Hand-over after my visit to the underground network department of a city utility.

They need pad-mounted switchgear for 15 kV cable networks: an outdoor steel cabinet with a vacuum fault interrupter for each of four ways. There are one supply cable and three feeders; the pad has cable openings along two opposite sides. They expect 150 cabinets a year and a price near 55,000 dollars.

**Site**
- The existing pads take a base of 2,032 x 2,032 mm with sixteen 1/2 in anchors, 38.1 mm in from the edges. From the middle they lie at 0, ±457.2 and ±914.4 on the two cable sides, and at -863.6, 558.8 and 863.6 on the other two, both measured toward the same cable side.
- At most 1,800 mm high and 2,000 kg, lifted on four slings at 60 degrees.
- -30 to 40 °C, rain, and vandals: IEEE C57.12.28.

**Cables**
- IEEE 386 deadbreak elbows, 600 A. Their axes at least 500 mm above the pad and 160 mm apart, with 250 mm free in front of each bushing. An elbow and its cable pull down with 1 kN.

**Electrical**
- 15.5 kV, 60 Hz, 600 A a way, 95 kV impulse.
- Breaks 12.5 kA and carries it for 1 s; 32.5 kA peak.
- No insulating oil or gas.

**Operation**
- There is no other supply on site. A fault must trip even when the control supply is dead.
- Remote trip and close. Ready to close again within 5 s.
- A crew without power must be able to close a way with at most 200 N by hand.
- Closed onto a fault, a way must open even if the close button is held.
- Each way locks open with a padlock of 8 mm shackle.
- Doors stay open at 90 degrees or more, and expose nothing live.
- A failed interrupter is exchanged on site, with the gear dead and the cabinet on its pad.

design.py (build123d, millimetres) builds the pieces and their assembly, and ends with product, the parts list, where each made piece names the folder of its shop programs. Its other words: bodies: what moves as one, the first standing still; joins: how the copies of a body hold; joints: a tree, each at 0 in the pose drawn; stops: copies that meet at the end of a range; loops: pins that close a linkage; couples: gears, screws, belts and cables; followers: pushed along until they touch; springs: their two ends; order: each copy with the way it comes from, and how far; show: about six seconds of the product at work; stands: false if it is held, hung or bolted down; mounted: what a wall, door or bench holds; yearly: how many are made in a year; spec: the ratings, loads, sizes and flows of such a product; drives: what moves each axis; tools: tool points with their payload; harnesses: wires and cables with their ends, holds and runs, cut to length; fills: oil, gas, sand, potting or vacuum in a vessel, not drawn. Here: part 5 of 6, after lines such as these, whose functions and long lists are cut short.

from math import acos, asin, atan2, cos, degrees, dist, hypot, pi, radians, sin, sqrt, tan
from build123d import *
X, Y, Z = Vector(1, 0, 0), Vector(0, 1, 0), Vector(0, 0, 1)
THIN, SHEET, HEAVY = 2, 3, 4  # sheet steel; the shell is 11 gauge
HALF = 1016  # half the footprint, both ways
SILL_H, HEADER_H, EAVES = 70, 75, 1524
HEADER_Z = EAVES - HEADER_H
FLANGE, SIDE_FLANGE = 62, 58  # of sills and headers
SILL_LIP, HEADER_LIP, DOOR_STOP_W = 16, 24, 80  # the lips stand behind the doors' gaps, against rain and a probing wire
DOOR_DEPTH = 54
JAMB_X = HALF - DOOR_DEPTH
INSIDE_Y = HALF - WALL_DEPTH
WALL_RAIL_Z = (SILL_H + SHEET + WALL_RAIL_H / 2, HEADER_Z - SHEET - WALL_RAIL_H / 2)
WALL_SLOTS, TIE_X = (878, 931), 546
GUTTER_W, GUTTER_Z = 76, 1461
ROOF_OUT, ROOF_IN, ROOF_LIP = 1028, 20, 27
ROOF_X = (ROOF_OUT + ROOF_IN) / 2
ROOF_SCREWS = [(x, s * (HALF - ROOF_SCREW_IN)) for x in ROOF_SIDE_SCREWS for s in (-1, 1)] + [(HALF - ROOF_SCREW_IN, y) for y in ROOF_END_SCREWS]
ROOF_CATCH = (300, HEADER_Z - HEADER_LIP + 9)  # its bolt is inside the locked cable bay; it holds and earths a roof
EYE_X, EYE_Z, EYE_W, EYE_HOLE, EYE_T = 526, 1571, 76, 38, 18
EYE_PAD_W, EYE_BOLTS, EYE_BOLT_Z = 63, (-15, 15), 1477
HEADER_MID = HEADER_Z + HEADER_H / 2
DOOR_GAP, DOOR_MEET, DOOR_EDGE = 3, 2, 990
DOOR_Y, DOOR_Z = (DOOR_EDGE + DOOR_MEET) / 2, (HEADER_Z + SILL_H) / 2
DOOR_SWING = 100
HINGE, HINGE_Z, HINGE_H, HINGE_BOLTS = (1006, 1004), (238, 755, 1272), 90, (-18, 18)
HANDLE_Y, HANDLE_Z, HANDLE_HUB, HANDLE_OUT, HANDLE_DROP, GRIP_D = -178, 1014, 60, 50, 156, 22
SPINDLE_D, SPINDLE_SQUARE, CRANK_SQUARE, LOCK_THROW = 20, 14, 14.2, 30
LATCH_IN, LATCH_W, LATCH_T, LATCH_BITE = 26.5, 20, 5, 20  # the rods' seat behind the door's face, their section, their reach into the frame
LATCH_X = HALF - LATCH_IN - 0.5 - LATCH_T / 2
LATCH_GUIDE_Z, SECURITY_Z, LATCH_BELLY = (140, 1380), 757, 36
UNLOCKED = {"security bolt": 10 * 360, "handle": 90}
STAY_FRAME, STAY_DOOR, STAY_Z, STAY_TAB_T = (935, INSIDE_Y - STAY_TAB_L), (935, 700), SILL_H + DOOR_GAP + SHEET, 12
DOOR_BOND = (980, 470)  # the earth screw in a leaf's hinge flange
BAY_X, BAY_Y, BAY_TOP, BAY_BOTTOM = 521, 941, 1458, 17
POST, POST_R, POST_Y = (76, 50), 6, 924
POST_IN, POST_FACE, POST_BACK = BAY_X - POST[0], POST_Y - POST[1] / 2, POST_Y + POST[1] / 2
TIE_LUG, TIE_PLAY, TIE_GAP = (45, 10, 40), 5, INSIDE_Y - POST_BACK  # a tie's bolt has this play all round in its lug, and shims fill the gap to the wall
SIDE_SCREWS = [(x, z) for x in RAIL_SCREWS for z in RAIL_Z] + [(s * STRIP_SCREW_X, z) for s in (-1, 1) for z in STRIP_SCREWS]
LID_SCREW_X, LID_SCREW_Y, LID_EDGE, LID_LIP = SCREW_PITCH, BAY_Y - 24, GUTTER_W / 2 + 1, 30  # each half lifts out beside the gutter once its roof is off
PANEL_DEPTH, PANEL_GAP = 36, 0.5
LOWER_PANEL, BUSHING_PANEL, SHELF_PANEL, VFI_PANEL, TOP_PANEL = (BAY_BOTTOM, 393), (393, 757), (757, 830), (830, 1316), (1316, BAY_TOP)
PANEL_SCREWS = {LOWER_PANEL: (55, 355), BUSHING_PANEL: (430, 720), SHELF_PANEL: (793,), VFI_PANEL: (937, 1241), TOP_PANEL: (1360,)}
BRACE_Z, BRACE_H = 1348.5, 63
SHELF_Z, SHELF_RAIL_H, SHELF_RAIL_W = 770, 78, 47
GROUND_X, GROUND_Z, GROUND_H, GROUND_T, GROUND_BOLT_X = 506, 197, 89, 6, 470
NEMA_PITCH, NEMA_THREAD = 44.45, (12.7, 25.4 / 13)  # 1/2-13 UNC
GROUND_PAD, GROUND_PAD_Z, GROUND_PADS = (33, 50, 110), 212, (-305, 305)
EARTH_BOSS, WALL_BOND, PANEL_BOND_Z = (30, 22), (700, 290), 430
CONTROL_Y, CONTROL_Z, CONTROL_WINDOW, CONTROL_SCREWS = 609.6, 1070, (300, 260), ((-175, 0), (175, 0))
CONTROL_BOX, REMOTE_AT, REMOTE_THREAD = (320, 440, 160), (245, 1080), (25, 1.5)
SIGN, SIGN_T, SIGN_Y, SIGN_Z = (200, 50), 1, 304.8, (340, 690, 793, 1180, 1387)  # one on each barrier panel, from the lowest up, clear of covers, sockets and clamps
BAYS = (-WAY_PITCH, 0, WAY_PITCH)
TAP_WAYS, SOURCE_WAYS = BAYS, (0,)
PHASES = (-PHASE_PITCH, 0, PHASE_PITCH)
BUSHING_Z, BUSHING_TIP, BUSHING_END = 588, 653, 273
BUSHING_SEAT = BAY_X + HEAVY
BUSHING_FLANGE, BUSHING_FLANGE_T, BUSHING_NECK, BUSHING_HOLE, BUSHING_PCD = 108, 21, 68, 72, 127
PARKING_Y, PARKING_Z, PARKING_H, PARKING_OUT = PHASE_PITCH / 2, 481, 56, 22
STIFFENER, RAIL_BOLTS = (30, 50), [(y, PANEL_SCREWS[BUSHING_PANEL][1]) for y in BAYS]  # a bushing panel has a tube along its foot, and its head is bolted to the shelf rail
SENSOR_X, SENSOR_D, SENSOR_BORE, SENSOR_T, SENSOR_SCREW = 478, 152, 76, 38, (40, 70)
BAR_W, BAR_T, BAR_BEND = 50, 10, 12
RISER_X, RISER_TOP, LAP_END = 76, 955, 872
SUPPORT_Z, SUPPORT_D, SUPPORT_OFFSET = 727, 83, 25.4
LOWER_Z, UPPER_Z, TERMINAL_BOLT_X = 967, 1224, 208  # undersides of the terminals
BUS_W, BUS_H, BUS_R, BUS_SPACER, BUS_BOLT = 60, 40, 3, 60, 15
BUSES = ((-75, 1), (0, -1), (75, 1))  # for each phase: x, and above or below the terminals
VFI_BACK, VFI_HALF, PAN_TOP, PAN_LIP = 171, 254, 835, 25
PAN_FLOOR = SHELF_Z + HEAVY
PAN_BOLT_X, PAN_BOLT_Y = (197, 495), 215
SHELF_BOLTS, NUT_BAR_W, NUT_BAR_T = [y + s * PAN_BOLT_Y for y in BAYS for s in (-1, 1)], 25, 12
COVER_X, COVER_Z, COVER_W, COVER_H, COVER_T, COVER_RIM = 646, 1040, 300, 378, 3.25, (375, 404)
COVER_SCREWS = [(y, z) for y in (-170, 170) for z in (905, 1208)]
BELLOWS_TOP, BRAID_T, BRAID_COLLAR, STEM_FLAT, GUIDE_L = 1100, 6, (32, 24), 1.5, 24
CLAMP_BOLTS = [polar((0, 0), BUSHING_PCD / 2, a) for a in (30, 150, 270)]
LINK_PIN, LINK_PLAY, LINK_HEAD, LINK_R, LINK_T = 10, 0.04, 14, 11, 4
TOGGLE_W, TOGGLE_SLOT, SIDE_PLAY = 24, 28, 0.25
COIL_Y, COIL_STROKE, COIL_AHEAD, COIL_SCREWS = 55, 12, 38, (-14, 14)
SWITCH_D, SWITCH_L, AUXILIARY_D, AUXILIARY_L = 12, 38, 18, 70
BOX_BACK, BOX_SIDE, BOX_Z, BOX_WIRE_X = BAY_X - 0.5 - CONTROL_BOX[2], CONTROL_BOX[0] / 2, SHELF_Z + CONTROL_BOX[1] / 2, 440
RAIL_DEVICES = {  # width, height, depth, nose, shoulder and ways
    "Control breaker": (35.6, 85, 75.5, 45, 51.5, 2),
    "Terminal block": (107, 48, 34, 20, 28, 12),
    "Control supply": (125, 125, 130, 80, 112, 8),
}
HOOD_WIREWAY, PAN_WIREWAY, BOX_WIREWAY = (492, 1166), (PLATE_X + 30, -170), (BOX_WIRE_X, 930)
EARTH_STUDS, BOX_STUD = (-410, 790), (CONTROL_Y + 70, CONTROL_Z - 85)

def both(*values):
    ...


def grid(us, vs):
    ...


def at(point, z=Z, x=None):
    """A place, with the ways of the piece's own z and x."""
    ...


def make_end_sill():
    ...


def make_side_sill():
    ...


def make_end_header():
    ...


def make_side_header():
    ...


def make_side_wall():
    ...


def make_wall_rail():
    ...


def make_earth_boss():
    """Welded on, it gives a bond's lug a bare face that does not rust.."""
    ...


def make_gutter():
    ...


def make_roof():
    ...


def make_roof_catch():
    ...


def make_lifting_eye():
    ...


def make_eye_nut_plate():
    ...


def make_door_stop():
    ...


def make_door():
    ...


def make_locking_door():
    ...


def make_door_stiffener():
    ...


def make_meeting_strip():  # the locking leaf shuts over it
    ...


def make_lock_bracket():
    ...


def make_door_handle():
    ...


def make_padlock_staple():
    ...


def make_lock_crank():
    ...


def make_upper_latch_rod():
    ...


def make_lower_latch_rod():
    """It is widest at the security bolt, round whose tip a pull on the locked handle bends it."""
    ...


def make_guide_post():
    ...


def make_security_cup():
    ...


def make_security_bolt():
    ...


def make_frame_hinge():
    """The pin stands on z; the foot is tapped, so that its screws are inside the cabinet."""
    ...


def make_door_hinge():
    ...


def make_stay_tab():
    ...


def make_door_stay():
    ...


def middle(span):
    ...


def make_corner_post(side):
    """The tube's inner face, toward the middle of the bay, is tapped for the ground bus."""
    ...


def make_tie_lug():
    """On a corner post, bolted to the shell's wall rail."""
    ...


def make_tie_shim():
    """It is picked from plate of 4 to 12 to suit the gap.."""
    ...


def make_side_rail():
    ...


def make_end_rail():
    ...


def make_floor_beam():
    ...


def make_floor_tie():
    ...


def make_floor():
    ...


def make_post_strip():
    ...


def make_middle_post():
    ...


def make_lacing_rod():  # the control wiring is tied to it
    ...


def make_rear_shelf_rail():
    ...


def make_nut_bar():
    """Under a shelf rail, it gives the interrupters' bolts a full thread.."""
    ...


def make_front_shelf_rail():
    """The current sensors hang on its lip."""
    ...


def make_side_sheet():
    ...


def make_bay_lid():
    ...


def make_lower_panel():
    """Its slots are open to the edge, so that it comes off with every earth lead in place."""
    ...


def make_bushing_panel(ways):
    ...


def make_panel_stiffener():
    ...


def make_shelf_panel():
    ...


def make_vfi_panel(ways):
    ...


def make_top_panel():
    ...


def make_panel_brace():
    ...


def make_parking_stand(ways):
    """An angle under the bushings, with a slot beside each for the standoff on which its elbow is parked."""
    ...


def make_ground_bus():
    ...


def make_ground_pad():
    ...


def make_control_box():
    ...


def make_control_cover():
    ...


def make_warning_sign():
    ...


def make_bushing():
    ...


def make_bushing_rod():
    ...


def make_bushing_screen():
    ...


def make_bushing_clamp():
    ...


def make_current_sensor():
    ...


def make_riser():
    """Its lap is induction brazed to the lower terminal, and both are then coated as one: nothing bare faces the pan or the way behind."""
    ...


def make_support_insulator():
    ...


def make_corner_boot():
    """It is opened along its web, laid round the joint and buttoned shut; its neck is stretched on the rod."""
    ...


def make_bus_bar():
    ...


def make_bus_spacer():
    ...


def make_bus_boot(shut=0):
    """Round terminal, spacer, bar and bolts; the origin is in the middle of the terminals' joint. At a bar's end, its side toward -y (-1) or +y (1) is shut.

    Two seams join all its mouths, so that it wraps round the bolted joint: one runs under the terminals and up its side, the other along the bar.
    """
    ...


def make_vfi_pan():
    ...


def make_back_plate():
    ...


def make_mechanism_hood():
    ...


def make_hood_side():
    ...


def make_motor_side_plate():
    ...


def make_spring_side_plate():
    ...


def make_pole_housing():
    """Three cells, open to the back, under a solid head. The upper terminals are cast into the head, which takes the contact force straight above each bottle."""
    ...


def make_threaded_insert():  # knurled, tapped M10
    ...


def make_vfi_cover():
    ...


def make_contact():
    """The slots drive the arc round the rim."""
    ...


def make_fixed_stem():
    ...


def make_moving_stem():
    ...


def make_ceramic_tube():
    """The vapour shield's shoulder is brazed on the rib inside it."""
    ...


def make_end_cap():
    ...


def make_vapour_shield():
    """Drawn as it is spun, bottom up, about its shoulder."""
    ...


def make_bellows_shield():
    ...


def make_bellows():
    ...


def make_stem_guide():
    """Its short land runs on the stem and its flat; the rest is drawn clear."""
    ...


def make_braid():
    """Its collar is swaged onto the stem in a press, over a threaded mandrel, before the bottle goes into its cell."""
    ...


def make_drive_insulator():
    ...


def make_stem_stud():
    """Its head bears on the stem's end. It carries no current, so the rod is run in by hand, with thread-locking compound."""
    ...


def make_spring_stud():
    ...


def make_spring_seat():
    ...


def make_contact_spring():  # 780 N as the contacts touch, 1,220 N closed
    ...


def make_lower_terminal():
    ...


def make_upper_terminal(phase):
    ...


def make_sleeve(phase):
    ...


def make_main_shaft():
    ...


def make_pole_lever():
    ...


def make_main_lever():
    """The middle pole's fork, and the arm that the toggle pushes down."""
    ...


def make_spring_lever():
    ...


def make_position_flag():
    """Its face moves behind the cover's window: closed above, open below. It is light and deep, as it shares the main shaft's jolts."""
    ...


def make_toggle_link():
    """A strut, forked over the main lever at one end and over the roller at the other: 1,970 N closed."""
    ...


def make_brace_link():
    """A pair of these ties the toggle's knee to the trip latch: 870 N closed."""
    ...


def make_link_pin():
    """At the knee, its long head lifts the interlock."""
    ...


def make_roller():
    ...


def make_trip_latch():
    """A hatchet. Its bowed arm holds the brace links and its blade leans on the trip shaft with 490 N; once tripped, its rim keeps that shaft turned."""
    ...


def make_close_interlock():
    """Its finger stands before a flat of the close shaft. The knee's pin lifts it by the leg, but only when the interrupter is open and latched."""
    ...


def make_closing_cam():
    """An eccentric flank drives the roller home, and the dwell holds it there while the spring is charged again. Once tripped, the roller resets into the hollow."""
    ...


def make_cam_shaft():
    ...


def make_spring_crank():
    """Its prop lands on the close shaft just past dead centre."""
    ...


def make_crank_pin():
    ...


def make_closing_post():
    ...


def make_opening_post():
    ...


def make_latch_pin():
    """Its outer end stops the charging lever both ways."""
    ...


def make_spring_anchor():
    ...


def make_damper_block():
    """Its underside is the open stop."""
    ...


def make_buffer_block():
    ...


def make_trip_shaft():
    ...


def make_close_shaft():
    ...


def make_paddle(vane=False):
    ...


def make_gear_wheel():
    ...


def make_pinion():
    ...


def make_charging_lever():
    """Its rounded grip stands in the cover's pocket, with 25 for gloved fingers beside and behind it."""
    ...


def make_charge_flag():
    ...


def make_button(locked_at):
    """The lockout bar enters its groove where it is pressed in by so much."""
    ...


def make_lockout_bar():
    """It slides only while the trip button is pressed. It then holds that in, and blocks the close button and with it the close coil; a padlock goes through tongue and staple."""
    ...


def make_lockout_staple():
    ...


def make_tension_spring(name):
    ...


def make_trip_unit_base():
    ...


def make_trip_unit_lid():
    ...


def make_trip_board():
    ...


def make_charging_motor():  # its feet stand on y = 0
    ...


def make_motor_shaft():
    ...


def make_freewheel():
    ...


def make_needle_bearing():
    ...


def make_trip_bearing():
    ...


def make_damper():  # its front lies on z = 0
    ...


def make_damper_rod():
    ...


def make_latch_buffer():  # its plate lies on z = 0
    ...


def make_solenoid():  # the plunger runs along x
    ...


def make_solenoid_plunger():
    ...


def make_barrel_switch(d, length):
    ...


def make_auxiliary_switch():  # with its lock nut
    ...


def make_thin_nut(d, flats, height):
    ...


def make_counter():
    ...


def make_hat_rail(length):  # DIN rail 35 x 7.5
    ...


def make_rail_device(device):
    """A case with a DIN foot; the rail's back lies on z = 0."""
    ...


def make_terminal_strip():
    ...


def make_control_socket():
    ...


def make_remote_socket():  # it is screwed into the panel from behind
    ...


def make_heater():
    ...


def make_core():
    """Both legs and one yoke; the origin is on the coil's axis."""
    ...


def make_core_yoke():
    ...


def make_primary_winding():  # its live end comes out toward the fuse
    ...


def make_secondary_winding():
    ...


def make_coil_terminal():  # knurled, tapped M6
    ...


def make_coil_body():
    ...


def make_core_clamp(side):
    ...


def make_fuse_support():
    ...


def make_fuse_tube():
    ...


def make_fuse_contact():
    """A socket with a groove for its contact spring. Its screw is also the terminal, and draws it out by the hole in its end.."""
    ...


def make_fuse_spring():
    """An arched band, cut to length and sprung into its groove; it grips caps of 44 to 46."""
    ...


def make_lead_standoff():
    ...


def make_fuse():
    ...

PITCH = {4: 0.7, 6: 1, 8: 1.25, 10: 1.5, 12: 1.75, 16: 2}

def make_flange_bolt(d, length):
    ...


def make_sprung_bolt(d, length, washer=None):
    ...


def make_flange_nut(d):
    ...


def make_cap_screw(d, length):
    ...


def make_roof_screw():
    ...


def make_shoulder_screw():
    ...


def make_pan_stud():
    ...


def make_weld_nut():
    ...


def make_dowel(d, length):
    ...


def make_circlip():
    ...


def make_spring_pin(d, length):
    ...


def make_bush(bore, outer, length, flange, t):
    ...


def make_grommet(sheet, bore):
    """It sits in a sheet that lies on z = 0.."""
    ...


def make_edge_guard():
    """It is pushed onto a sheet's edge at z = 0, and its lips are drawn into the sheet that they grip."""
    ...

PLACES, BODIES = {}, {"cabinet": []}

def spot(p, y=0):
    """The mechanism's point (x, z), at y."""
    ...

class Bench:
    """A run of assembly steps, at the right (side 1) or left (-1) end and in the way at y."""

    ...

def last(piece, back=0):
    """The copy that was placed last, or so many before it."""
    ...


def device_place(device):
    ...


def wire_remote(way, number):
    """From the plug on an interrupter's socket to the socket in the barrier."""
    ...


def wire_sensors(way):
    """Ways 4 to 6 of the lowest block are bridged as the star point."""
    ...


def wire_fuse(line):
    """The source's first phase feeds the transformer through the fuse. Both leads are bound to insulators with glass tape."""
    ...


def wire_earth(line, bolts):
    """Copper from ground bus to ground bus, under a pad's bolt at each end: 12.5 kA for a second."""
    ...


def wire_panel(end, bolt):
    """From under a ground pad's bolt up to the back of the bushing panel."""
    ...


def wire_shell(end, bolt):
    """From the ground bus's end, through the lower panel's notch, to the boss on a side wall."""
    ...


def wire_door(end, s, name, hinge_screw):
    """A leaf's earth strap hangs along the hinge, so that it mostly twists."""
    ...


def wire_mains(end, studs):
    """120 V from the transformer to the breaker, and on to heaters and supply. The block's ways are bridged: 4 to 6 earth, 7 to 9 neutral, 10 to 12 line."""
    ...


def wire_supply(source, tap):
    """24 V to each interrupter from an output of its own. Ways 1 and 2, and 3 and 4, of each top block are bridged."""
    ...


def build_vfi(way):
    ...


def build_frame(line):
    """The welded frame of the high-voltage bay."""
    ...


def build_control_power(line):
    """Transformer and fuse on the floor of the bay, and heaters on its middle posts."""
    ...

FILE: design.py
def build_way(way):
    """Supports, sensors, interrupter and risers: what goes in before the barrier."""
    for y, phase in zip(PHASES, "ABC"[::way.side]):
        support = way.aside(f"support {phase}")
        inserts = support.fit("Threaded insert", [at((VFI_BACK, y, SUPPORT_Z), X), at((RISER_X, y, SUPPORT_Z + SUPPORT_OFFSET), -X)])
        support.fit("Support insulator", at((RISER_X, y, SUPPORT_Z), X), Z * 100, overmould=inserts)
        way.mount(support, Z * 150)
    way.screw("Bolt M10x20", [(VFI_BACK + HEAVY, y, SUPPORT_Z) for y in PHASES], X, X * 100, Z * 800)
    way.fit("Current sensor", [at((SENSOR_X, y, BUSHING_Z), X) for y in PHASES], Z * -30, X * 100)
    way.screw("Bolt M6x12", [(SENSOR_X + HEAVY, y + d, BUSHING_Z + SENSOR_SCREW[1]) for y in PHASES for d in both(SENSOR_SCREW[0])], X)
    way.screw("Pan stud", [(PAN_BOLT_X[0], y, SHELF_Z) for y in both(PAN_BOLT_Y)], Z)
    way.mount(build_vfi(way), X * 620)
    way.screw("Bolt M10x20", [(PAN_BOLT_X[1], y, PAN_FLOOR) for y in both(PAN_BOLT_Y)], Z, Z * 30, X * 200)
    way.fit("Thick grommet", Pos(*PAN_WIREWAY, SHELF_Z), Z * -20)
    wire_sensors(way)
    for y, phase in zip(PHASES[::way.side], "ABC"):
        riser = way.aside(f"riser {phase}")
        riser.fit("Lower terminal", Pos(RISER_X, y, LOWER_Z), X * 30, solder=riser.fit("Riser", Pos(RISER_X, y, BUSHING_Z)))
        way.mount(riser, X * -70, Y * way.side * 1900)
        feeds_fuse = way.side > 0 and phase == "A"  # only this bolt is metal, and it faces a coated riser
        way.screw("Bolt M10x25" if feeds_fuse else "Insulating bolt", [(RISER_X - BAR_T, y, SUPPORT_Z + SUPPORT_OFFSET)], -X)
    way.screw("Bolt M10x30", [(TERMINAL_BOLT_X, y, LOWER_Z + BAR_T + BRAID_T) for y in PHASES], Z, Z * 40, X * -120)


def build_bushings(way):
    for y, phase in zip(PHASES, "ABC"[::way.side]):
        bushing, seat = way.aside(f"bushing {phase}"), at((BUSHING_SEAT, y, BUSHING_Z), X)
        inserts = [bushing.fit("Bushing rod", seat), bushing.fit("Bushing screen", seat, X * 200)]
        bushing.fit("Bushing", seat, Z * 120, overmould=inserts)
        way.mount(bushing, X * 490)
    way.fit("Bushing clamp", [at((BUSHING_SEAT + BUSHING_FLANGE_T, y, BUSHING_Z), X) for y in PHASES], X * 120)
    way.screw("Bolt M8x30", [(BUSHING_SEAT + BUSHING_FLANGE_T + HEAVY, y + u, BUSHING_Z + v) for y in PHASES for u, v in CLAMP_BOLTS], X)
    way.screw("Bolt M12x30", [(RISER_X - BAR_T, y, BUSHING_Z) for y in PHASES], -X)
    way.fit("Corner boot", [Pos(RISER_X, y, BUSHING_Z) for y in PHASES], "opened")


def panel_place(span):
    return at((BAY_X, 0, middle(span)), X)


def bolt_panel(end, span, t=SHEET, bolt="Bolt M6x12", more=()):
    end.screw(bolt, [(BAY_X + t, y, z) for y, z in (*grid(both(POST_Y), PANEL_SCREWS[span]), *more)], X)


def earth_studs(bench, x, t, places):
    """Bolts through a sheet that lies between x and x + t, with their nuts on the first face."""
    way = X if t > 0 else -X
    bench.screw("Bolt M8x16", [(x + t, *p) for p in places], way)
    return bench.screw("Nut M8", [(x, *p) for p in places], -way, way * -20)

def build_ways(end, ways):
    """Ground bus and ways of one end. Gives the bolts that take the shell's bond, the bushing panel's and the ground link."""
    end.fit("Ground bus", Pos(GROUND_X, 0, GROUND_Z), Z * 10, X * 90)
    for s in (1, -1):
        _, upper = end.screw("Bolt M10x20", [(GROUND_BOLT_X, s * (POST_FACE - GROUND_T), GROUND_Z + d) for d in both(NEMA_PITCH / 2)], Y * -s, Y * -s * 40, Z * 150, X * 200)
    end.fit("Ground pad", [Pos(GROUND_X, y, GROUND_PAD_Z) for y in GROUND_PADS], X * 30)
    bolts = end.screw("Bolt M10x25", [(GROUND_X - GROUND_T, y, GROUND_PAD_Z) for y in GROUND_PADS], -X, X * -30, Z * 150, X * 200)
    for way in ways:
        build_way(way)
    return dict(zip(("shell", "panel", "link"), (upper, *bolts[::end.side])))


def build_control_box(end):
    earth_studs(end, BOX_BACK + THIN, -THIN, [BOX_STUD])
    for s in (-1, 1):
        end.fit("Thin grommet", at(spot(BOX_WIREWAY, CONTROL_Y + s * BOX_SIDE), Y * -s), Y * s * 20, X * 120)
    for device in RAIL_DEVICES:
        end.fit(device, device_place(device), X * 180, snap="Control rail-1")


def build_barrier(end, kind, ways, stand, earth):
    """The panels of one end, its bushings and its covers. The remote leads are plugged before the top panel goes on."""
    panel = end.aside("VFI panel")
    panel.fit(f"{kind} VFI panel", panel_place(VFI_PANEL))
    sockets = panel.fit("Remote socket", [at((BAY_X, end.side * way.y + REMOTE_AT[0], REMOTE_AT[1]), X) for way in ways], X * -40)
    end.mount(panel, X * 180)
    bolt_panel(end, VFI_PANEL)
    for way, socket in zip(ways, sockets):
        wire_remote(way, socket.rpartition("-")[2])
    top = end.aside("top panel")
    top.fit("Panel brace", Pos(BAY_X, 0, BRACE_Z), X * -30, weld=top.fit("Top panel", panel_place(TOP_PANEL)))
    end.mount(top, X * 180)
    bolt_panel(end, TOP_PANEL)
    end.fit("Shelf panel", panel_place(SHELF_PANEL), X * 140)
    bolt_panel(end, SHELF_PANEL)
    panel = end.aside("bushing panel")
    sheet, bond = panel.fit(f"{kind} bushing panel", panel_place(BUSHING_PANEL)), (end.side * GROUND_PADS[0], PANEL_BOND_Z)
    panel.fit("Panel stiffener", Pos(BUSHING_SEAT + STIFFENER[0] / 2, 0, BUSHING_PANEL[0] + PANEL_GAP / 2 + HEAVY + STIFFENER[1] / 2), X * 60, weld=sheet)  # it is only stitched on
    panel.fit(stand, Pos(BUSHING_SEAT + PARKING_OUT, 0, PARKING_Z), X * 40, weld=sheet)
    panel.fit("Earth boss", at((BAY_X, *bond), -X), X * -30, weld=sheet)
    end.mount(panel, X * 180)
    bolt_panel(end, BUSHING_PANEL, HEAVY, "Bolt M8x16", RAIL_BOLTS)
    end.screw("Bolt M10x20", [(BAY_X - EARTH_BOSS[1], *bond)], -X, X * -30, Z * -100, X * 200)
    wire_panel(end, earth)
    end.fit("Lower panel", panel_place(LOWER_PANEL), X * 140)
    bolt_panel(end, LOWER_PANEL)
    for way in ways:
        build_bushings(way)
        way.fit("VFI cover", Pos(BAY_X + SHEET, 0, COVER_Z), X * 140)
        way.screw("Bolt M6x12", [(BAY_X + SHEET + COVER_T, y, z) for y, z in COVER_SCREWS], X)
    signed = ("Lower panel", SHEET), (f"{kind} bushing panel", HEAVY), ("Shelf panel", SHEET), (f"{kind} VFI panel", SHEET), ("Top panel", SHEET)
    for (name, t), z in zip(signed, SIGN_Z):
        end.fit("Warning sign", at((BAY_X + t, SIGN_Y, z), X), X * 60, glue=last(name))


def build_bus(line):
    level = UPPER_Z + BAR_T / 2
    for y, (x, s) in zip(PHASES, BUSES):
        bolts = [(x + d, y + way) for d, ways in ((-BUS_BOLT, TAP_WAYS), (BUS_BOLT, SOURCE_WAYS)) for way in ways]
        line.fit("Bus spacer", [Pos(x, y + way, level + s * (BAR_T + BUS_SPACER) / 2) for way in BAYS], Z * s * 60)
        line.fit("Bus bar", Pos(x, y, level + s * ((BAR_T + BUS_H) / 2 + BUS_SPACER)), Y * -1800)
        line.screw("Bolt M12x100", [(*p, level - s * BAR_T / 2) for p in bolts], Z * -s, Z * -s * 110)
        t = -1 if x > 0 else 1
        for way, boot in zip(BAYS, ("Left end boot", "Bus boot", "Right end boot")[::s * t]):
            line.fit(boot, at((x, y + way, level), Z * s, X * t), "opened")


def close_bay(line):
    for side in (line.end(1), line.end(-1)):
        side.fit("Side sheet", Pos(0, BAY_Y, BAY_BOTTOM), Y * 60)
        side.screw("Bolt M6x12", [spot(p, BAY_Y + THIN) for p in SIDE_SCREWS], Y)


def build_shell(line, earths):
    """The shell is welded as one body, lowered over the bay, tied to its posts and bonded to both ground buses. Gives each end's lower door stop."""
    shell = line.aside("shell")
    ends = {s: shell.end(s) for s in (1, -1)}
    sills = [end.fit("End sill", Pos(HALF, 0, SILL_H / 2), Z * 30) for end in ends.values()]
    walls, rails, headers, stops = [], {}, [], {}
    for s, end in ends.items():
        sill = end.fit("Side sill", Pos(0, HALF, SILL_H / 2) * Rot(0, 90 - 90 * s, 0), Y * 80, weld=sills)
        walls.append(end.fit("Side wall", at((0, HALF, DOOR_Z), -Y), Z * 30, weld=sill))
        headers.append(end.fit("Side header", Pos(0, HALF, HEADER_MID), Z * 30, weld=walls[-1]))
        for z, lift, level in zip(WALL_RAIL_Z, both(SILL_LIP), ("lower", "upper")):
            rail = end.aside(f"{level} {'rear' if s > 0 else 'front'} wall rail")
            rails[s, level] = rail.fit("Wall rail", Pos(0, INSIDE_Y, z) * Rot(0, 0, 180), weld=walls[-1])
            rail.screw("Weld nut", [(x, INSIDE_Y + HEAVY, z) for x in both(TIE_X)], Y, weld=rails[s, level])
            end.mount(rail, Z * -lift, Y * -80)
        end.fit("Earth boss", at((-WALL_BOND[0], HALF - SHEET, WALL_BOND[1]), -Y), Y * -80, weld=walls[-1])
        end.fit("Eye nut plate", [Pos(x, HALF - SHEET - NUT_BAR_T, EYE_BOLT_Z) for x in both(EYE_X)], Y * -80, weld=headers[-1])
    shell.fit("Gutter", Pos(0, 0, GUTTER_Z), Z * 80, weld=headers)
    for (s, end), sill in zip(ends.items(), sills):
        header = end.fit("End header", Pos(HALF, 0, HEADER_MID), X * 80, weld=headers)
        stops[s] = end.fit("Door stop", Pos(JAMB_X, 0, SILL_H + 25), X * 110, weld=sill)
        end.fit("Door stop", Pos(JAMB_X, 0, HEADER_Z - 25), X * 110, weld=header)
        for t in ends:
            end.fit("Stay tab", at((STAY_FRAME[0], t * STAY_FRAME[1], STAY_Z), Z, Y * t), Y * -t * 30, weld=rails[s * t, "lower"])
    line.mount(shell, Z * 1480)
    for s in ends:
        end = line.end(s, tag="source" if s > 0 else "tap")
        for t in ends:
            end.fit("Tie shim", [at((TIE_X, t * POST_BACK, z), Y * t) for z in WALL_RAIL_Z], X * 60)
            end.screw("Tie bolt", [(TIE_X, t * (POST_BACK - TIE_LUG[1]), z) for z in WALL_RAIL_Z], Y * -t, Y * -t * 60, X * 300)
        end.screw("Bolt M10x20", [spot(WALL_BOND, SHEET + EARTH_BOSS[1] - HALF)], Y)
        wire_shell(end, earths[s]["shell"])
        end.fit("Bay lid", Pos(0, 0, BAY_TOP), Z * 100)
        end.screw("Bolt M6x12", [(LID_SCREW_X, y, BAY_TOP + THIN) for y in both(LID_SCREW_Y)], Z)
        end.fit("Warning sign", at((middle((LID_EDGE, BAY_X)), 0, BAY_TOP + THIN), Z, Y), Z * 60, glue=last("Bay lid"))
        roof = end.aside("roof")
        roof.fit("Roof catch", Pos(HALF - FLANGE, *ROOF_CATCH), Z * -40, weld=roof.fit("Roof", at((ROOF_X, 0, EAVES + SHEET), -Z)))
        end.mount(roof, Z * 120)
        end.screw("Bolt M6x12", [(HALF - FLANGE - SHEET, *ROOF_CATCH)], -X)
        end.screw("Roof screw", [(x, y, EAVES + SHEET) for x, y in ROOF_SCREWS], Z)
    for s in ends:
        end = line.end(s)
        end.fit("Lifting eye", [Pos(x, ROOF_OUT, EYE_Z) for x in both(EYE_X)], Y * 40)
        end.screw("Bolt M12x45", [(x + u, ROOF_OUT + EYE_T, EYE_BOLT_Z) for x in both(EYE_X) for u in EYE_BOLTS], Y)
    return stops


def build_lock(end, body, staple):
    """Two rods, crank, handle, and the security bolt that blocks the lower rod."""
    spindle, seat = at((HALF, HANDLE_Y, HANDLE_Z), X), HALF - LATCH_IN
    aside, inward = Y * -100, X * -120
    for s, name, guide in zip((-1, 1), ("lower latch rod", "upper latch rod"), LATCH_GUIDE_Z):
        pin = LATCH_X, HANDLE_Y, HANDLE_Z + s * LOCK_THROW
        rod = end.fit(name.capitalize(), at(pin, Z * s), Z * -s * (LOCK_THROW + 3), aside, Z * -s * HEADER_LIP, inward, body=name)
        (screw,) = end.screw("Shoulder screw", [(seat, HANDLE_Y, guide)], -X, body=body)
        end.joint(name, "hinge", "handle", pin, X)
        end.loop(name, body, (LATCH_X, HANDLE_Y, guide), X, Z)
    end.fit("Lock crank", spindle, aside, inward, body="handle")
    handle = end.fit("Door handle", spindle, X * 80, body="handle")
    end.screw("Lock nut", [(JAMB_X - 0.3, HANDLE_Y, HANDLE_Z)], -X, body="handle")
    end.screw("Shoulder screw", [(seat, HANDLE_Y, HANDLE_Z + d) for d in both(LOCK_THROW)], -X, body="handle")
    end.screw("Security bolt", [(HALF - 11, HANDLE_Y, SECURITY_Z)], X, body="security bolt")
    end.joint("security bolt", "screw", body, (HALF - 17, HANDLE_Y, SECURITY_Z), X, (0, UNLOCKED["security bolt"]), pitch=PITCH[12], comes_out=True)
    end.joint("handle", "hinge", body, (HALF, HANDLE_Y, HANDLE_Z), -X, (0, UNLOCKED["handle"]), after={"security bolt": UNLOCKED["security bolt"]}, holds_by="hand")
    end.stop("handle", 0, handle, staple)
    end.stop("handle", UNLOCKED["handle"], rod, screw)


def build_door(end, s, stop):
    """The plain leaf (s = 1) or the locking leaf (-1), with its hinges and stay."""
    body, brace = ("door", "stay") if s > 0 else ("locking door", "locking stay")
    leaf = end.aside(body + " leaf")
    pivot, pin = ((x, s * y) for x, y in (STAY_FRAME, STAY_DOOR))
    door = leaf.fit(body.capitalize(), at((HALF, s * DOOR_Y, DOOR_Z), -X, -Y), body=body)
    leaf.fit("Door stiffener", Pos(HALF - SHEET, s * DOOR_Y, DOOR_Z), X * -60, body=body, weld=door)
    leaf.fit("Stay tab", Pos(*pin, STAY_Z), X * -60, body=body, weld=door)
    for z in HINGE_Z:
        place = at((HINGE[0], s * HINGE[1], z), Z * s)
        leaf.step([leaf.place("Frame hinge", place), leaf.place("Door hinge", place, body, weld=door)], Y * s * 30)
    if s > 0:
        leaf.fit("Meeting strip", Pos(JAMB_X - 2 * SHEET, DOOR_MEET + 2 * SHEET, DOOR_Z), X * -60, body=body, weld=door)
    else:
        leaf.fit("Lock bracket", Pos(JAMB_X, HANDLE_Y, HANDLE_Z), X * -60, body=body, weld=door)
        leaf.fit("Guide post", [at((HALF - LATCH_IN, HANDLE_Y, z), X) for z in LATCH_GUIDE_Z], X * -60, body=body, weld=door)
        leaf.fit("Security cup", at((HALF, HANDLE_Y, SECURITY_Z), X), X * -60, body=body, weld=door)
        staple = leaf.fit("Padlock staple", Pos(HALF, HANDLE_Y + 52, HANDLE_Z + 3), X * 30, body=body, weld=door)
    leaf.screw("Earth screw", [spot(DOOR_BOND, s * (DOOR_EDGE - SHEET))], Y * -s, Y * -s * 30, X * -60, body=body)
    end.mount(leaf, X * 120)
    screws = end.screw("Cap screw M6x16", [(JAMB_X - SHEET, s * (HINGE[1] - 2), z + d) for z in HINGE_Z for d in HINGE_BOLTS], -X)
    wire_door(end, s, body, screws[1])
    if s < 0:
        build_lock(end, body, staple)
    level = STAY_Z + STAY_TAB_T
    stay = end.fit("Door stay", at((*pivot, level + 0.5), Z, Y * -s), Z * 60, body=brace)
    end.screw("Shoulder screw", [(*pivot, level)], Z)
    (screw,) = end.screw("Shoulder screw", [(*pin, level)], Z, body=body)
    first = UNLOCKED | ({"locking door": DOOR_SWING} if s > 0 else {})
    end.joint(body, "hinge", None, (HINGE[0], s * HINGE[1], DOOR_Z), Z * s, (0, DOOR_SWING), after=first, holds_by="hand")  # shut, the latch rods hold it; open, the stay's notch
    end.joint(brace, "hinge", None, (*pivot, level + 3), Z)  # it also tilts in its play, to drop onto the boss
    end.loop(brace, body, (*pin, level + 3), Z, Y)
    end.stop(body, 0, door, stop)
    end.stop(body, DOOR_SWING, screw, stay)


def build_switchgear():
    line = Bench()
    build_frame(line)
    build_control_power(line)
    source, tap = line.end(1, tag="source"), line.end(-1, tag="tap")
    sources, taps = [line.end(1, y, "source") for y in SOURCE_WAYS], [line.end(-1, y, f"tap {k}") for k, y in enumerate(TAP_WAYS, 1)]
    earths = {1: build_ways(source, sources)}
    wire_fuse(line)
    studs = earth_studs(source, GROUND_X - GROUND_T, GROUND_T, grid(EARTH_STUDS, [GROUND_Z]))
    earths[-1] = build_ways(tap, taps)
    wire_earth(line, [bolts["link"] for bolts in earths.values()])
    build_control_box(source)
    wire_mains(line, studs)
    wire_supply(line, tap)
    build_barrier(source, "Source", sources, "Parking stand", earths[1]["panel"])
    build_barrier(tap, "Tap", taps, "Tap parking stand", earths[-1]["panel"])
    source.fit("Control cover", at((BAY_X + SHEET, CONTROL_Y, CONTROL_Z), X), X * 60)
    source.screw("Bolt M6x12", [(BAY_X + 2 * SHEET, CONTROL_Y + u, CONTROL_Z + v) for u, v in CONTROL_SCREWS], X)
    build_bus(line)
    close_bay(line)
    stops = build_shell(line, earths)
    for end, leaf in grid((source, tap), (1, -1)):
        build_door(end, leaf, stops[end.side])
    return line


LINE = build_switchgear()


def copies(name, piece):
    return [place * piece for place in PLACES[name]]


if __name__ == "__main__":
    assembly = Compound(children=[
        *copies("End sill", make_end_sill()),  # End sill
        *copies("Side sill", make_side_sill()),  # Side sill
        *copies("End header", make_end_header()),  # End header
        *copies("Side header", make_side_header()),  # Side header
        *copies("Side wall", make_side_wall()),  # Side wall
        *copies("Wall rail", make_wall_rail()),  # Wall rail
        *copies("Earth boss", make_earth_boss()),  # Earth boss
        *copies("Gutter", make_gutter()),  # Gutter
        *copies("Roof", make_roof()),  # Roof
        *copies("Roof catch", make_roof_catch()),  # Roof catch
        *copies("Lifting eye", make_lifting_eye()),  # Lifting eye
        *copies("Eye nut plate", make_eye_nut_plate()),  # Eye nut plate
        *copies("Door stop", make_door_stop()),  # Door stop
        *copies("Door", make_door()),  # Door
        *copies("Locking door", make_locking_door()),  # Locking door
        *copies("Door stiffener", make_door_stiffener()),  # Door stiffener
        *copies("Meeting strip", make_meeting_strip()),  # Meeting strip
        *copies("Lock bracket", make_lock_bracket()),  # Lock bracket
        *copies("Padlock staple", make_padlock_staple()),  # Padlock staple
        *copies("Guide post", make_guide_post()),  # Guide post
        *copies("Security cup", make_security_cup()),  # Security cup
        *copies("Stay tab", make_stay_tab()),  # Stay tab
        *copies("Door stay", make_door_stay()),  # Door stay
        *copies("Security bolt", make_security_bolt()),  # Security bolt
        *copies("Lock crank", make_lock_crank()),  # Lock crank
        *copies("Upper latch rod", make_upper_latch_rod()),  # Upper latch rod
        *copies("Lower latch rod", make_lower_latch_rod()),  # Lower latch rod
        *copies("Door handle", make_door_handle()),  # Door handle
        *copies("Frame hinge", make_frame_hinge()),  # Frame hinge
        *copies("Door hinge", make_door_hinge()),  # Door hinge
        *copies("Right corner post", make_corner_post(1)),  # Right corner post
        *copies("Left corner post", make_corner_post(-1)),  # Left corner post
        *copies("Tie lug", make_tie_lug()),  # Tie lug
        *copies("Tie shim", make_tie_shim()),  # Tie shim
        *copies("Side rail", make_side_rail()),  # Side rail
        *copies("End rail", make_end_rail()),  # End rail
        *copies("Floor beam", make_floor_beam()),  # Floor beam
        *copies("Floor tie", make_floor_tie()),  # Floor tie
        *copies("Floor", make_floor()),  # Floor
        *copies("Post strip", make_post_strip()),  # Post strip
        *copies("Middle post", make_middle_post()),  # Middle post
        *copies("Lacing rod", make_lacing_rod()),  # Lacing rod
        *copies("Rear shelf rail", make_rear_shelf_rail()),  # Rear shelf rail
        *copies("Front shelf rail", make_front_shelf_rail()),  # Front shelf rail
        *copies("Nut bar", make_nut_bar()),  # Nut bar
        *copies("Side sheet", make_side_sheet()),  # Side sheet
        *copies("Bay lid", make_bay_lid()),  # Bay lid
        *copies("Lower panel", make_lower_panel()),  # Lower panel
        *copies("Shelf panel", make_shelf_panel()),  # Shelf panel
        *copies("Source VFI panel", make_vfi_panel(SOURCE_WAYS)),  # Source VFI panel
        *copies("Tap VFI panel", make_vfi_panel(TAP_WAYS)),  # Tap VFI panel
        *copies("Top panel", make_top_panel()),  # Top panel
        *copies("Panel brace", make_panel_brace()),  # Panel brace
        *copies("Control box", make_control_box()),  # Control box
        *copies("Control cover", make_control_cover()),  # Control cover
        *copies("Warning sign", make_warning_sign()),  # Warning sign
        *copies("Source bushing panel", make_bushing_panel(SOURCE_WAYS)),  # Source bushing panel
        *copies("Tap bushing panel", make_bushing_panel(TAP_WAYS)),  # Tap bushing panel
        *copies("Panel stiffener", make_panel_stiffener()),  # Panel stiffener
        *copies("Parking stand", make_parking_stand(SOURCE_WAYS)),  # Parking stand
        *copies("Tap parking stand", make_parking_stand(TAP_WAYS)),  # Tap parking stand
        *copies("Ground bus", make_ground_bus()),  # Ground bus
        *copies("Ground pad", make_ground_pad()),  # Ground pad
        *copies("Bushing", make_bushing()),  # Bushing
        *copies("Bushing rod", make_bushing_rod()),  # Bushing rod
        *copies("Bushing screen", make_bushing_screen()),  # Bushing screen
        *copies("Bushing clamp", make_bushing_clamp()),  # Bushing clamp
        *copies("Current sensor", make_current_sensor()),  # Current sensor
        *copies("Riser", make_riser()),  # Riser
        *copies("Support insulator", make_support_insulator()),  # Support insulator
        *copies("Corner boot", make_corner_boot()),  # Corner boot
        *copies("Bus bar", make_bus_bar()),  # Bus bar
        *copies("Bus spacer", make_bus_spacer()),  # Bus spacer
        *copies("Bus boot", make_bus_boot()),  # Bus boot
        *copies("Left end boot", make_bus_boot(-1)),  # Left end boot
        *copies("Right end boot", make_bus_boot(1)),  # Right end boot
        *copies("Core", make_core()),  # Core
        *copies("Core yoke", make_core_yoke()),  # Core yoke
        *copies("Primary winding", make_primary_winding()),  # Primary winding
        *copies("Secondary winding", make_secondary_winding()),  # Secondary winding
        *copies("Coil body", make_coil_body()),  # Coil body
        *copies("Coil terminal", make_coil_terminal()),  # Coil terminal
        *copies("Front core clamp", make_core_clamp(-1)),  # Front core clamp
        *copies("Rear core clamp", make_core_clamp(1)),  # Rear core clamp
        *copies("Fuse support", make_fuse_support()),  # Fuse support
        *copies("Fuse tube", make_fuse_tube()),  # Fuse tube
        *copies("Fuse contact", make_fuse_contact()),  # Fuse contact
        *copies("Fuse spring", make_fuse_spring()),  # Fuse spring
        *copies("Lead standoff", make_lead_standoff()),  # Lead standoff
        *copies("Fuse", make_fuse()),  # Fuse
        *copies("Heater", make_heater()),  # Heater
        *copies("Control breaker", make_rail_device("Control breaker")),  # Control breaker
        *copies("Control supply", make_rail_device("Control supply")),  # Control supply
        *copies("Control rail", make_hat_rail(300)),  # Control rail
        *copies("VFI pan", make_vfi_pan()),  # VFI pan
        *copies("Back plate", make_back_plate()),  # Back plate
        *copies("Mechanism hood", make_mechanism_hood()),  # Mechanism hood
        *copies("Hood side", make_hood_side()),  # Hood side
        *copies("Motor side plate", make_motor_side_plate()),  # Motor side plate
        *copies("Spring side plate", make_spring_side_plate()),  # Spring side plate
        *copies("VFI cover", make_vfi_cover()),  # VFI cover
        *copies("Pole housing", make_pole_housing()),  # Pole housing
        *copies("Threaded insert", make_threaded_insert()),  # Threaded insert
        *copies("Contact", make_contact()),  # Contact
        *copies("Fixed stem", make_fixed_stem()),  # Fixed stem
        *copies("Moving stem", make_moving_stem()),  # Moving stem
        *copies("Ceramic tube", make_ceramic_tube()),  # Ceramic tube
        *copies("End cap", make_end_cap()),  # End cap
        *copies("Vapour shield", make_vapour_shield()),  # Vapour shield
        *copies("Bellows shield", make_bellows_shield()),  # Bellows shield
        *copies("Bellows", make_bellows()),  # Bellows
        *copies("Stem guide", make_stem_guide()),  # Stem guide
        *copies("Braid", make_braid()),  # Braid
        *copies("Drive insulator", make_drive_insulator()),  # Drive insulator
        *copies("Stem stud", make_stem_stud()),  # Stem stud
        *copies("Spring stud", make_spring_stud()),  # Spring stud
        *copies("Spring seat", make_spring_seat()),  # Spring seat
        *copies("Contact spring", make_contact_spring()),  # Contact spring
        *copies("Lower terminal", make_lower_terminal()),  # Lower terminal
        *copies("Long upper terminal", make_upper_terminal(0)),  # Long upper terminal
        *copies("Middle upper terminal", make_upper_terminal(1)),  # Middle upper terminal
        *copies("Short upper terminal", make_upper_terminal(2)),  # Short upper terminal
        *copies("Long sleeve", make_sleeve(0)),  # Long sleeve
        *copies("Middle sleeve", make_sleeve(1)),  # Middle sleeve
        *copies("Main shaft", make_main_shaft()),  # Main shaft
        *copies("Main lever", make_main_lever()),  # Main lever
        *copies("Pole lever", make_pole_lever()),  # Pole lever
        *copies("Spring lever", make_spring_lever()),  # Spring lever
        *copies("Position flag", make_position_flag()),  # Position flag
        *copies("Toggle link", make_toggle_link()),  # Toggle link
        *copies("Brace link", make_brace_link()),  # Brace link
        *copies("Link pin", make_link_pin()),  # Link pin
        *copies("Roller", make_roller()),  # Roller
        *copies("Trip latch", make_trip_latch()),  # Trip latch
        *copies("Close interlock", make_close_interlock()),  # Close interlock
        *copies("Closing cam", make_closing_cam()),  # Closing cam
        *copies("Cam shaft", make_cam_shaft()),  # Cam shaft
        *copies("Spring crank", make_spring_crank()),  # Spring crank
        *copies("Crank pin", make_crank_pin()),  # Crank pin
        *copies("Closing post", make_closing_post()),  # Closing post
        *copies("Opening post", make_opening_post()),  # Opening post
        *copies("Latch pin", make_latch_pin()),  # Latch pin
        *copies("Spring anchor", make_spring_anchor()),  # Spring anchor
        *copies("Damper block", make_damper_block()),  # Damper block
        *copies("Buffer block", make_buffer_block()),  # Buffer block
        *copies("Trip shaft", make_trip_shaft()),  # Trip shaft
        *copies("Close shaft", make_close_shaft()),  # Close shaft
        *copies("Paddle", make_paddle()),  # Paddle
        *copies("Close paddle", make_paddle(vane=True)),  # Close paddle
        *copies("Gear wheel", make_gear_wheel()),  # Gear wheel
        *copies("Pinion", make_pinion()),  # Pinion
        *copies("Charging lever", make_charging_lever()),  # Charging lever
        *copies("Charge flag", make_charge_flag()),  # Charge flag
        *copies("Trip button", make_button(COIL_STROKE)),  # Trip button
        *copies("Close button", make_button(0)),  # Close button
        *copies("Lockout bar", make_lockout_bar()),  # Lockout bar
        *copies("Lockout staple", make_lockout_staple()),  # Lockout staple
        *copies("Closing spring", make_tension_spring("Closing spring")),  # Closing spring
        *copies("Opening spring", make_tension_spring("Opening spring")),  # Opening spring
        *copies("Reset spring", make_tension_spring("Reset spring")),  # Reset spring
        *copies("Lever spring", make_tension_spring("Lever spring")),  # Lever spring
        *copies("Paddle spring", make_tension_spring("Paddle spring")),  # Paddle spring
        *copies("Trip unit base", make_trip_unit_base()),  # Trip unit base
        *copies("Trip unit lid", make_trip_unit_lid()),  # Trip unit lid
        *copies("Trip board", make_trip_board()),  # Trip board
        *copies("Charging motor", make_charging_motor()),  # Charging motor
        *copies("Motor shaft", make_motor_shaft()),  # Motor shaft
        *copies("Freewheel", make_freewheel()),  # Freewheel
        *copies("Lever freewheel", make_freewheel()),  # Lever freewheel
        *copies("Needle bearing", make_needle_bearing()),  # Needle bearing
        *copies("Trip bearing", make_trip_bearing()),  # Trip bearing
        *copies("Damper", make_damper()),  # Damper
        *copies("Damper rod", make_damper_rod()),  # Damper rod
        *copies("Latch buffer", make_latch_buffer()),  # Latch buffer
        *copies("Solenoid", make_solenoid()),  # Solenoid
        *copies("Solenoid plunger", make_solenoid_plunger()),  # Solenoid plunger
        *copies("Proximity switch", make_barrel_switch(SWITCH_D, SWITCH_L)),  # Proximity switch
        *copies("Switch nut", make_thin_nut(SWITCH_D, 17, 4)),  # Switch nut
        *copies("Auxiliary switch", make_auxiliary_switch()),  # Auxiliary switch
        *copies("Counter", make_counter()),  # Counter
        *copies("Terminal rail", make_hat_rail(430)),  # Terminal rail
        *copies("Strip rail", make_hat_rail(340)),  # Strip rail
        *copies("Terminal block", make_rail_device("Terminal block")),  # Terminal block
        *copies("Terminal strip", make_terminal_strip()),  # Terminal strip
        *copies("Control socket", make_control_socket()),  # Control socket
        *copies("Remote socket", make_remote_socket()),  # Remote socket
        *copies("Main bush", make_bush(25, 32, 20, 39, 3.5)),  # Main bush
        *copies("Thin grommet", make_grommet(THIN, 18)),  # Thin grommet
        *copies("Thick grommet", make_grommet(HEAVY, 14)),  # Thick grommet
        *copies("Edge guard", make_edge_guard()),  # Edge guard
        *copies("Lock nut", make_flange_nut(12)),  # Lock nut
        *copies("Nut M8", make_flange_nut(8)),  # Nut M8
        *copies("Bolt M6x12", make_flange_bolt(6, 12)),  # Bolt M6x12
        *copies("Bolt M6x16", make_sprung_bolt(6, 16)),  # Bolt M6x16
        *copies("Bolt M8x16", make_flange_bolt(8, 16)),  # Bolt M8x16
        *copies("Bolt M8x30", make_flange_bolt(8, 30)),  # Bolt M8x30
        *copies("Bolt M8x40", make_flange_bolt(8, 40)),  # Bolt M8x40
        *copies("Bolt M8x90", make_flange_bolt(8, 90)),  # Bolt M8x90
        *copies("Bolt M10x20", make_flange_bolt(10, 20)),  # Bolt M10x20
        *copies("Bolt M10x25", make_sprung_bolt(10, 25)),  # Bolt M10x25
        *copies("Bolt M10x30", make_sprung_bolt(10, 30)),  # Bolt M10x30
        *copies("Bolt M12x30", make_sprung_bolt(12, 30)),  # Bolt M12x30
        *copies("Bolt M12x45", make_flange_bolt(12, 45)),  # Bolt M12x45
        *copies("Bolt M12x100", make_sprung_bolt(12, 100)),  # Bolt M12x100
        *copies("Roof screw", make_roof_screw()),  # Roof screw
        *copies("Earth screw", make_flange_bolt(6, 8)),  # Earth screw
        *copies("Shoulder screw", make_shoulder_screw()),  # Shoulder screw
        *copies("Pan stud", make_pan_stud()),  # Pan stud
        *copies("Tie bolt", make_sprung_bolt(12, 35, washer=37)),  # Tie bolt
        *copies("Weld nut", make_weld_nut()),  # Weld nut
        *copies("Insulating bolt", make_flange_bolt(10, 25)),  # Insulating bolt
        *copies("Terminal screw", make_sprung_bolt(6, 12)),  # Terminal screw
        *copies("Cap screw M4x12", make_cap_screw(4, 12)),  # Cap screw M4x12
        *copies("Cap screw M4x35", make_cap_screw(4, 35)),  # Cap screw M4x35
        *copies("Cap screw M6x16", make_cap_screw(6, 16)),  # Cap screw M6x16
        *copies("Knuckle pin", make_dowel(LINK_PIN, TOGGLE_W)),  # Knuckle pin
        *copies("Circlip", make_circlip()),  # Circlip
        *copies("Spring pin 4x24", make_spring_pin(4, 24)),  # Spring pin 4x24
        *copies("Spring pin 6x30", make_spring_pin(6, 30)),  # Spring pin 6x30
        *copies("Spring pin 8x40", make_spring_pin(8, 40)),  # Spring pin 8x40
    ])

STEEL, STAINLESS, COPPER, EPOXY, SILICONE = "mild steel S235", "stainless steel 304", "copper ETP", "cast epoxy", "silicone HTV"
TOUGH, CASED, CORE_STEEL = "alloy steel 42CrMo4", "case-hardening steel 16MnCr5", "grain-oriented electrical steel"
SHELL, GREY, PALE, PINK = "#b9bbb6 paint", "#b4b4b4 paint", "#c6c6c6 paint", "#ff8fc8 plastic"
ZINC, BLACK, DARK = "zinc steel", "blackened steel", "#555555 paint"
GEAR_MOTOR = "worm gear motor 24 V 60 W, 30 rpm, 8 N m, shaft 10 mm with cross hole"
SOLENOID = "push solenoid 24 V, 100 W pulsed, frame 50 x 36 x 31, stroke 12, plunger end M6"
SHOCK_ABSORBER = "self-compensating hydraulic shock absorber M14 x 1.5 with button and lock nut, stroke 12.5, 20 J"
ROLLER_CLUTCH = "drawn cup roller clutch with bearings 25 x 32 x 30, 66 N m"
LIMIT_SWITCH = "leverless limit switch M18 x 1 with lock nut, for steel at 2.3 mm, two dry snap-action changeover contacts 120 V 3 A, needs no supply"
DOOR_HINGE = "stainless door hinge 90 high, pin 8, 120 kg a pair"


def made(material, finish, **more):
    return {"material": material, "finish": finish, **more}


def bought(name, material, finish, grams, **more):
    return {"bought": name, "material": material, "finish": finish, "grams": grams, **more}


def stainless(standard):
    return {"bought": standard, "material": STAINLESS, "finish": "stainless steel"}


def thread(d, start, length, male=False, pitch=None):
    return {"male": male, "d": d, "pitch": pitch or PITCH[d], "from": list(start), "to": list(Vector(start) + length)}

def flange_bolt(d, length):
    """Its teeth lock it, and earth a panel through the paint."""
    grams = round(0.0062 * d * d * (length + 27), 1)
    return bought(f"serrated hex flange bolt M{d} x {length}, class 8.8, zinc plated, DIN 6921", "steel, class 8.8", ZINC, grams, threads=[thread(d, (0, 0, -length), Z * min(length - 2 * PITCH[d], 40), male=True)])


def sprung_bolt(d, length):
    """Its washer keeps a joint that carries current tight as the copper warms and cools."""
    return flange_bolt(d, length) | {"bought": f"hex bolt M{d} x {length} with captive conical spring washer, class 8.8, zinc plated, DIN 6900-5"}


def flange_nut(d, name=None):
    return bought(name or f"serrated flange nut M{d}, class 8, zinc plated, DIN 6923", "steel, class 8", ZINC, round(0.125 * d * d, 1), threads=[thread(d, (0, 0, 0), Z * d)])


def spring_pin(d, length):
    return bought(f"slotted spring pin ISO 8752 {d} x {length}, heavy duty", "spring steel", BLACK, round(0.004 * d * d * length, 1))


PIECES = {
    # Shell
    "End sill": made(STEEL, SHELL),
    "Side sill": made(STEEL, SHELL),
    "End header": made(STEEL, SHELL),
    "Side header": made(STEEL, SHELL),
    "Side wall": made(STEEL, SHELL),
    "Wall rail": made(STEEL, SHELL),
    "Earth boss": made(STAINLESS, "stainless steel"),
    "Gutter": made(STEEL, SHELL),
    "Roof": made(STEEL, SHELL),
    "Roof catch": made(STEEL, SHELL),
    "Lifting eye": made("structural steel S355", SHELL),
    "Eye nut plate": made(STEEL, SHELL),
    "Door stop": made(STEEL, SHELL),
    # Doors
    "Door": made(STEEL, SHELL),
    "Locking door": made(STEEL, SHELL),
    "Door stiffener": made(STEEL, SHELL),
    "Meeting strip": made(STEEL, SHELL),
    "Lock bracket": made(STEEL, SHELL),
    "Padlock staple": made(STEEL, SHELL),
    "Guide post": made(STEEL, SHELL),
    "Security cup": made(STEEL, SHELL, threads=[thread(12, (0, 0, -23), Z * 12)]),
    "Stay tab": made(STEEL, SHELL),
    "Door stay": made(STEEL, ZINC),
    "Security bolt": made(STAINLESS, "stainless steel", threads=[thread(12, (0, 0, -15), Z * 12, male=True)]),
    "Lock crank": made("cast steel", ZINC),
    "Upper latch rod": made(STEEL, ZINC),
    "Lower latch rod": made(STEEL, ZINC),
    "Door handle": bought("padlockable L handle, stainless, 156 long, square spindle 14", STAINLESS, "stainless steel", 1450, threads=[thread(12, (0, 0, -DOOR_DEPTH - 16), Z * 15.7, male=True)]),
    "Frame hinge": bought(DOOR_HINGE, STAINLESS, "stainless steel", 400, threads=[thread(6, (JAMB_X - HINGE[0], -2, z), X * 16) for z in HINGE_BOLTS]),
    "Door hinge": bought(DOOR_HINGE, STAINLESS, "stainless steel", 135),
    # High-voltage bay
    "Right corner post": made(STEEL, GREY),
    "Left corner post": made(STEEL, GREY),
    "Tie lug": made(STEEL, GREY),
    "Tie shim": made(STEEL, ZINC),
    "Side rail": made(STEEL, GREY),
    "End rail": made(STEEL, GREY),
    "Floor beam": made(STEEL, GREY),
    "Floor tie": made(STEEL, GREY),
    "Floor": made(STEEL, GREY),
    "Post strip": made(STEEL, GREY),
    "Middle post": made(STEEL, GREY),
    "Lacing rod": made(STEEL, GREY),
    "Rear shelf rail": made(STEEL, GREY),
    "Front shelf rail": made(STEEL, GREY),
    "Nut bar": made(STEEL, GREY),
    "Side sheet": made(STEEL, PALE),
    "Bay lid": made(STEEL, PALE),
    "Lower panel": made(STEEL, GREY),
    "Shelf panel": made(STEEL, GREY),
    "Source VFI panel": made(STEEL, GREY),
    "Tap VFI panel": made(STEEL, GREY),
    "Top panel": made(STEEL, GREY),
    "Panel brace": made(STEEL, GREY),
    "Control box": made(STEEL, GREY),
    "Control cover": made(STEEL, GREY),
    "Warning sign": bought("self-adhesive aluminium sign 200 x 50 x 1, printed: DANGER, all four cables must be dead and earthed before this is unbolted", "aluminium", "yellow paint", 27),
    "Source bushing panel": made(STAINLESS, "stainless steel"),
    "Tap bushing panel": made(STAINLESS, "stainless steel"),
    "Panel stiffener": made(STAINLESS, "stainless steel"),
    "Parking stand": made(STAINLESS, "stainless steel"),
    "Tap parking stand": made(STAINLESS, "stainless steel"),
    "Ground bus": made(COPPER, "copper"),
    "Ground pad": made(COPPER, "copper"),
    # Main circuit
    "Bushing": made(EPOXY, "#8f8f8f plastic"),
    "Bushing rod": made(COPPER, "copper"),
    "Bushing screen": made("rubber EPDM", "black rubber"),  # the conductive, carbon-filled compound; its flange is earthed on the panel
    "Bushing clamp": made(STAINLESS, "stainless steel"),
    "Current sensor": bought("ring current transformer 600:1 A, 30 VA, cast in resin with an open-circuit limiter across its winding, bore 76", EPOXY, "black plastic", 1900, threads=[thread(6, (x, SENSOR_SCREW[1], 0), Z * -12) for x in both(SENSOR_SCREW[0])]),
    "Riser": made(COPPER, "copper"),
    "Support insulator": made(EPOXY, "#4f78b4 plastic"),
    "Corner boot": made(SILICONE, PINK),
    "Bus bar": made(COPPER, "copper"),
    "Bus spacer": made(COPPER, "copper"),
    "Bus boot": made(SILICONE, PINK),
    "Left end boot": made(SILICONE, PINK),
    "Right end boot": made(SILICONE, PINK),
    # Control power
    "Core": made(CORE_STEEL, DARK),
    "Core yoke": made(CORE_STEEL, DARK),
    "Primary winding": made("copper winding", "copper"),
    "Secondary winding": made("copper winding", "copper"),
    "Coil body": made(EPOXY, "#606060 plastic"),
    "Coil terminal": made("brass C360", "brass"),
    "Front core clamp": made(STEEL, DARK),
    "Rear core clamp": made(STEEL, DARK),
    "Fuse support": made(EPOXY, "#c80000 plastic"),
    "Fuse tube": made("filament-wound GRP", "#cfcfcf plastic"),
    "Fuse contact": made("brass C360", "brass"),
    "Fuse spring": bought("louvred contact band 14 x 0.3 for a pin of 45, silver plated", "beryllium copper", "nickel", 5, flexible=True),
    "Lead standoff": made("G10 laminate", "#b8c49a plastic"),
    "Fuse": bought("HV fuse 292, 17.5 kV, 1 A, current limiting", "porcelain", "white", 1600),
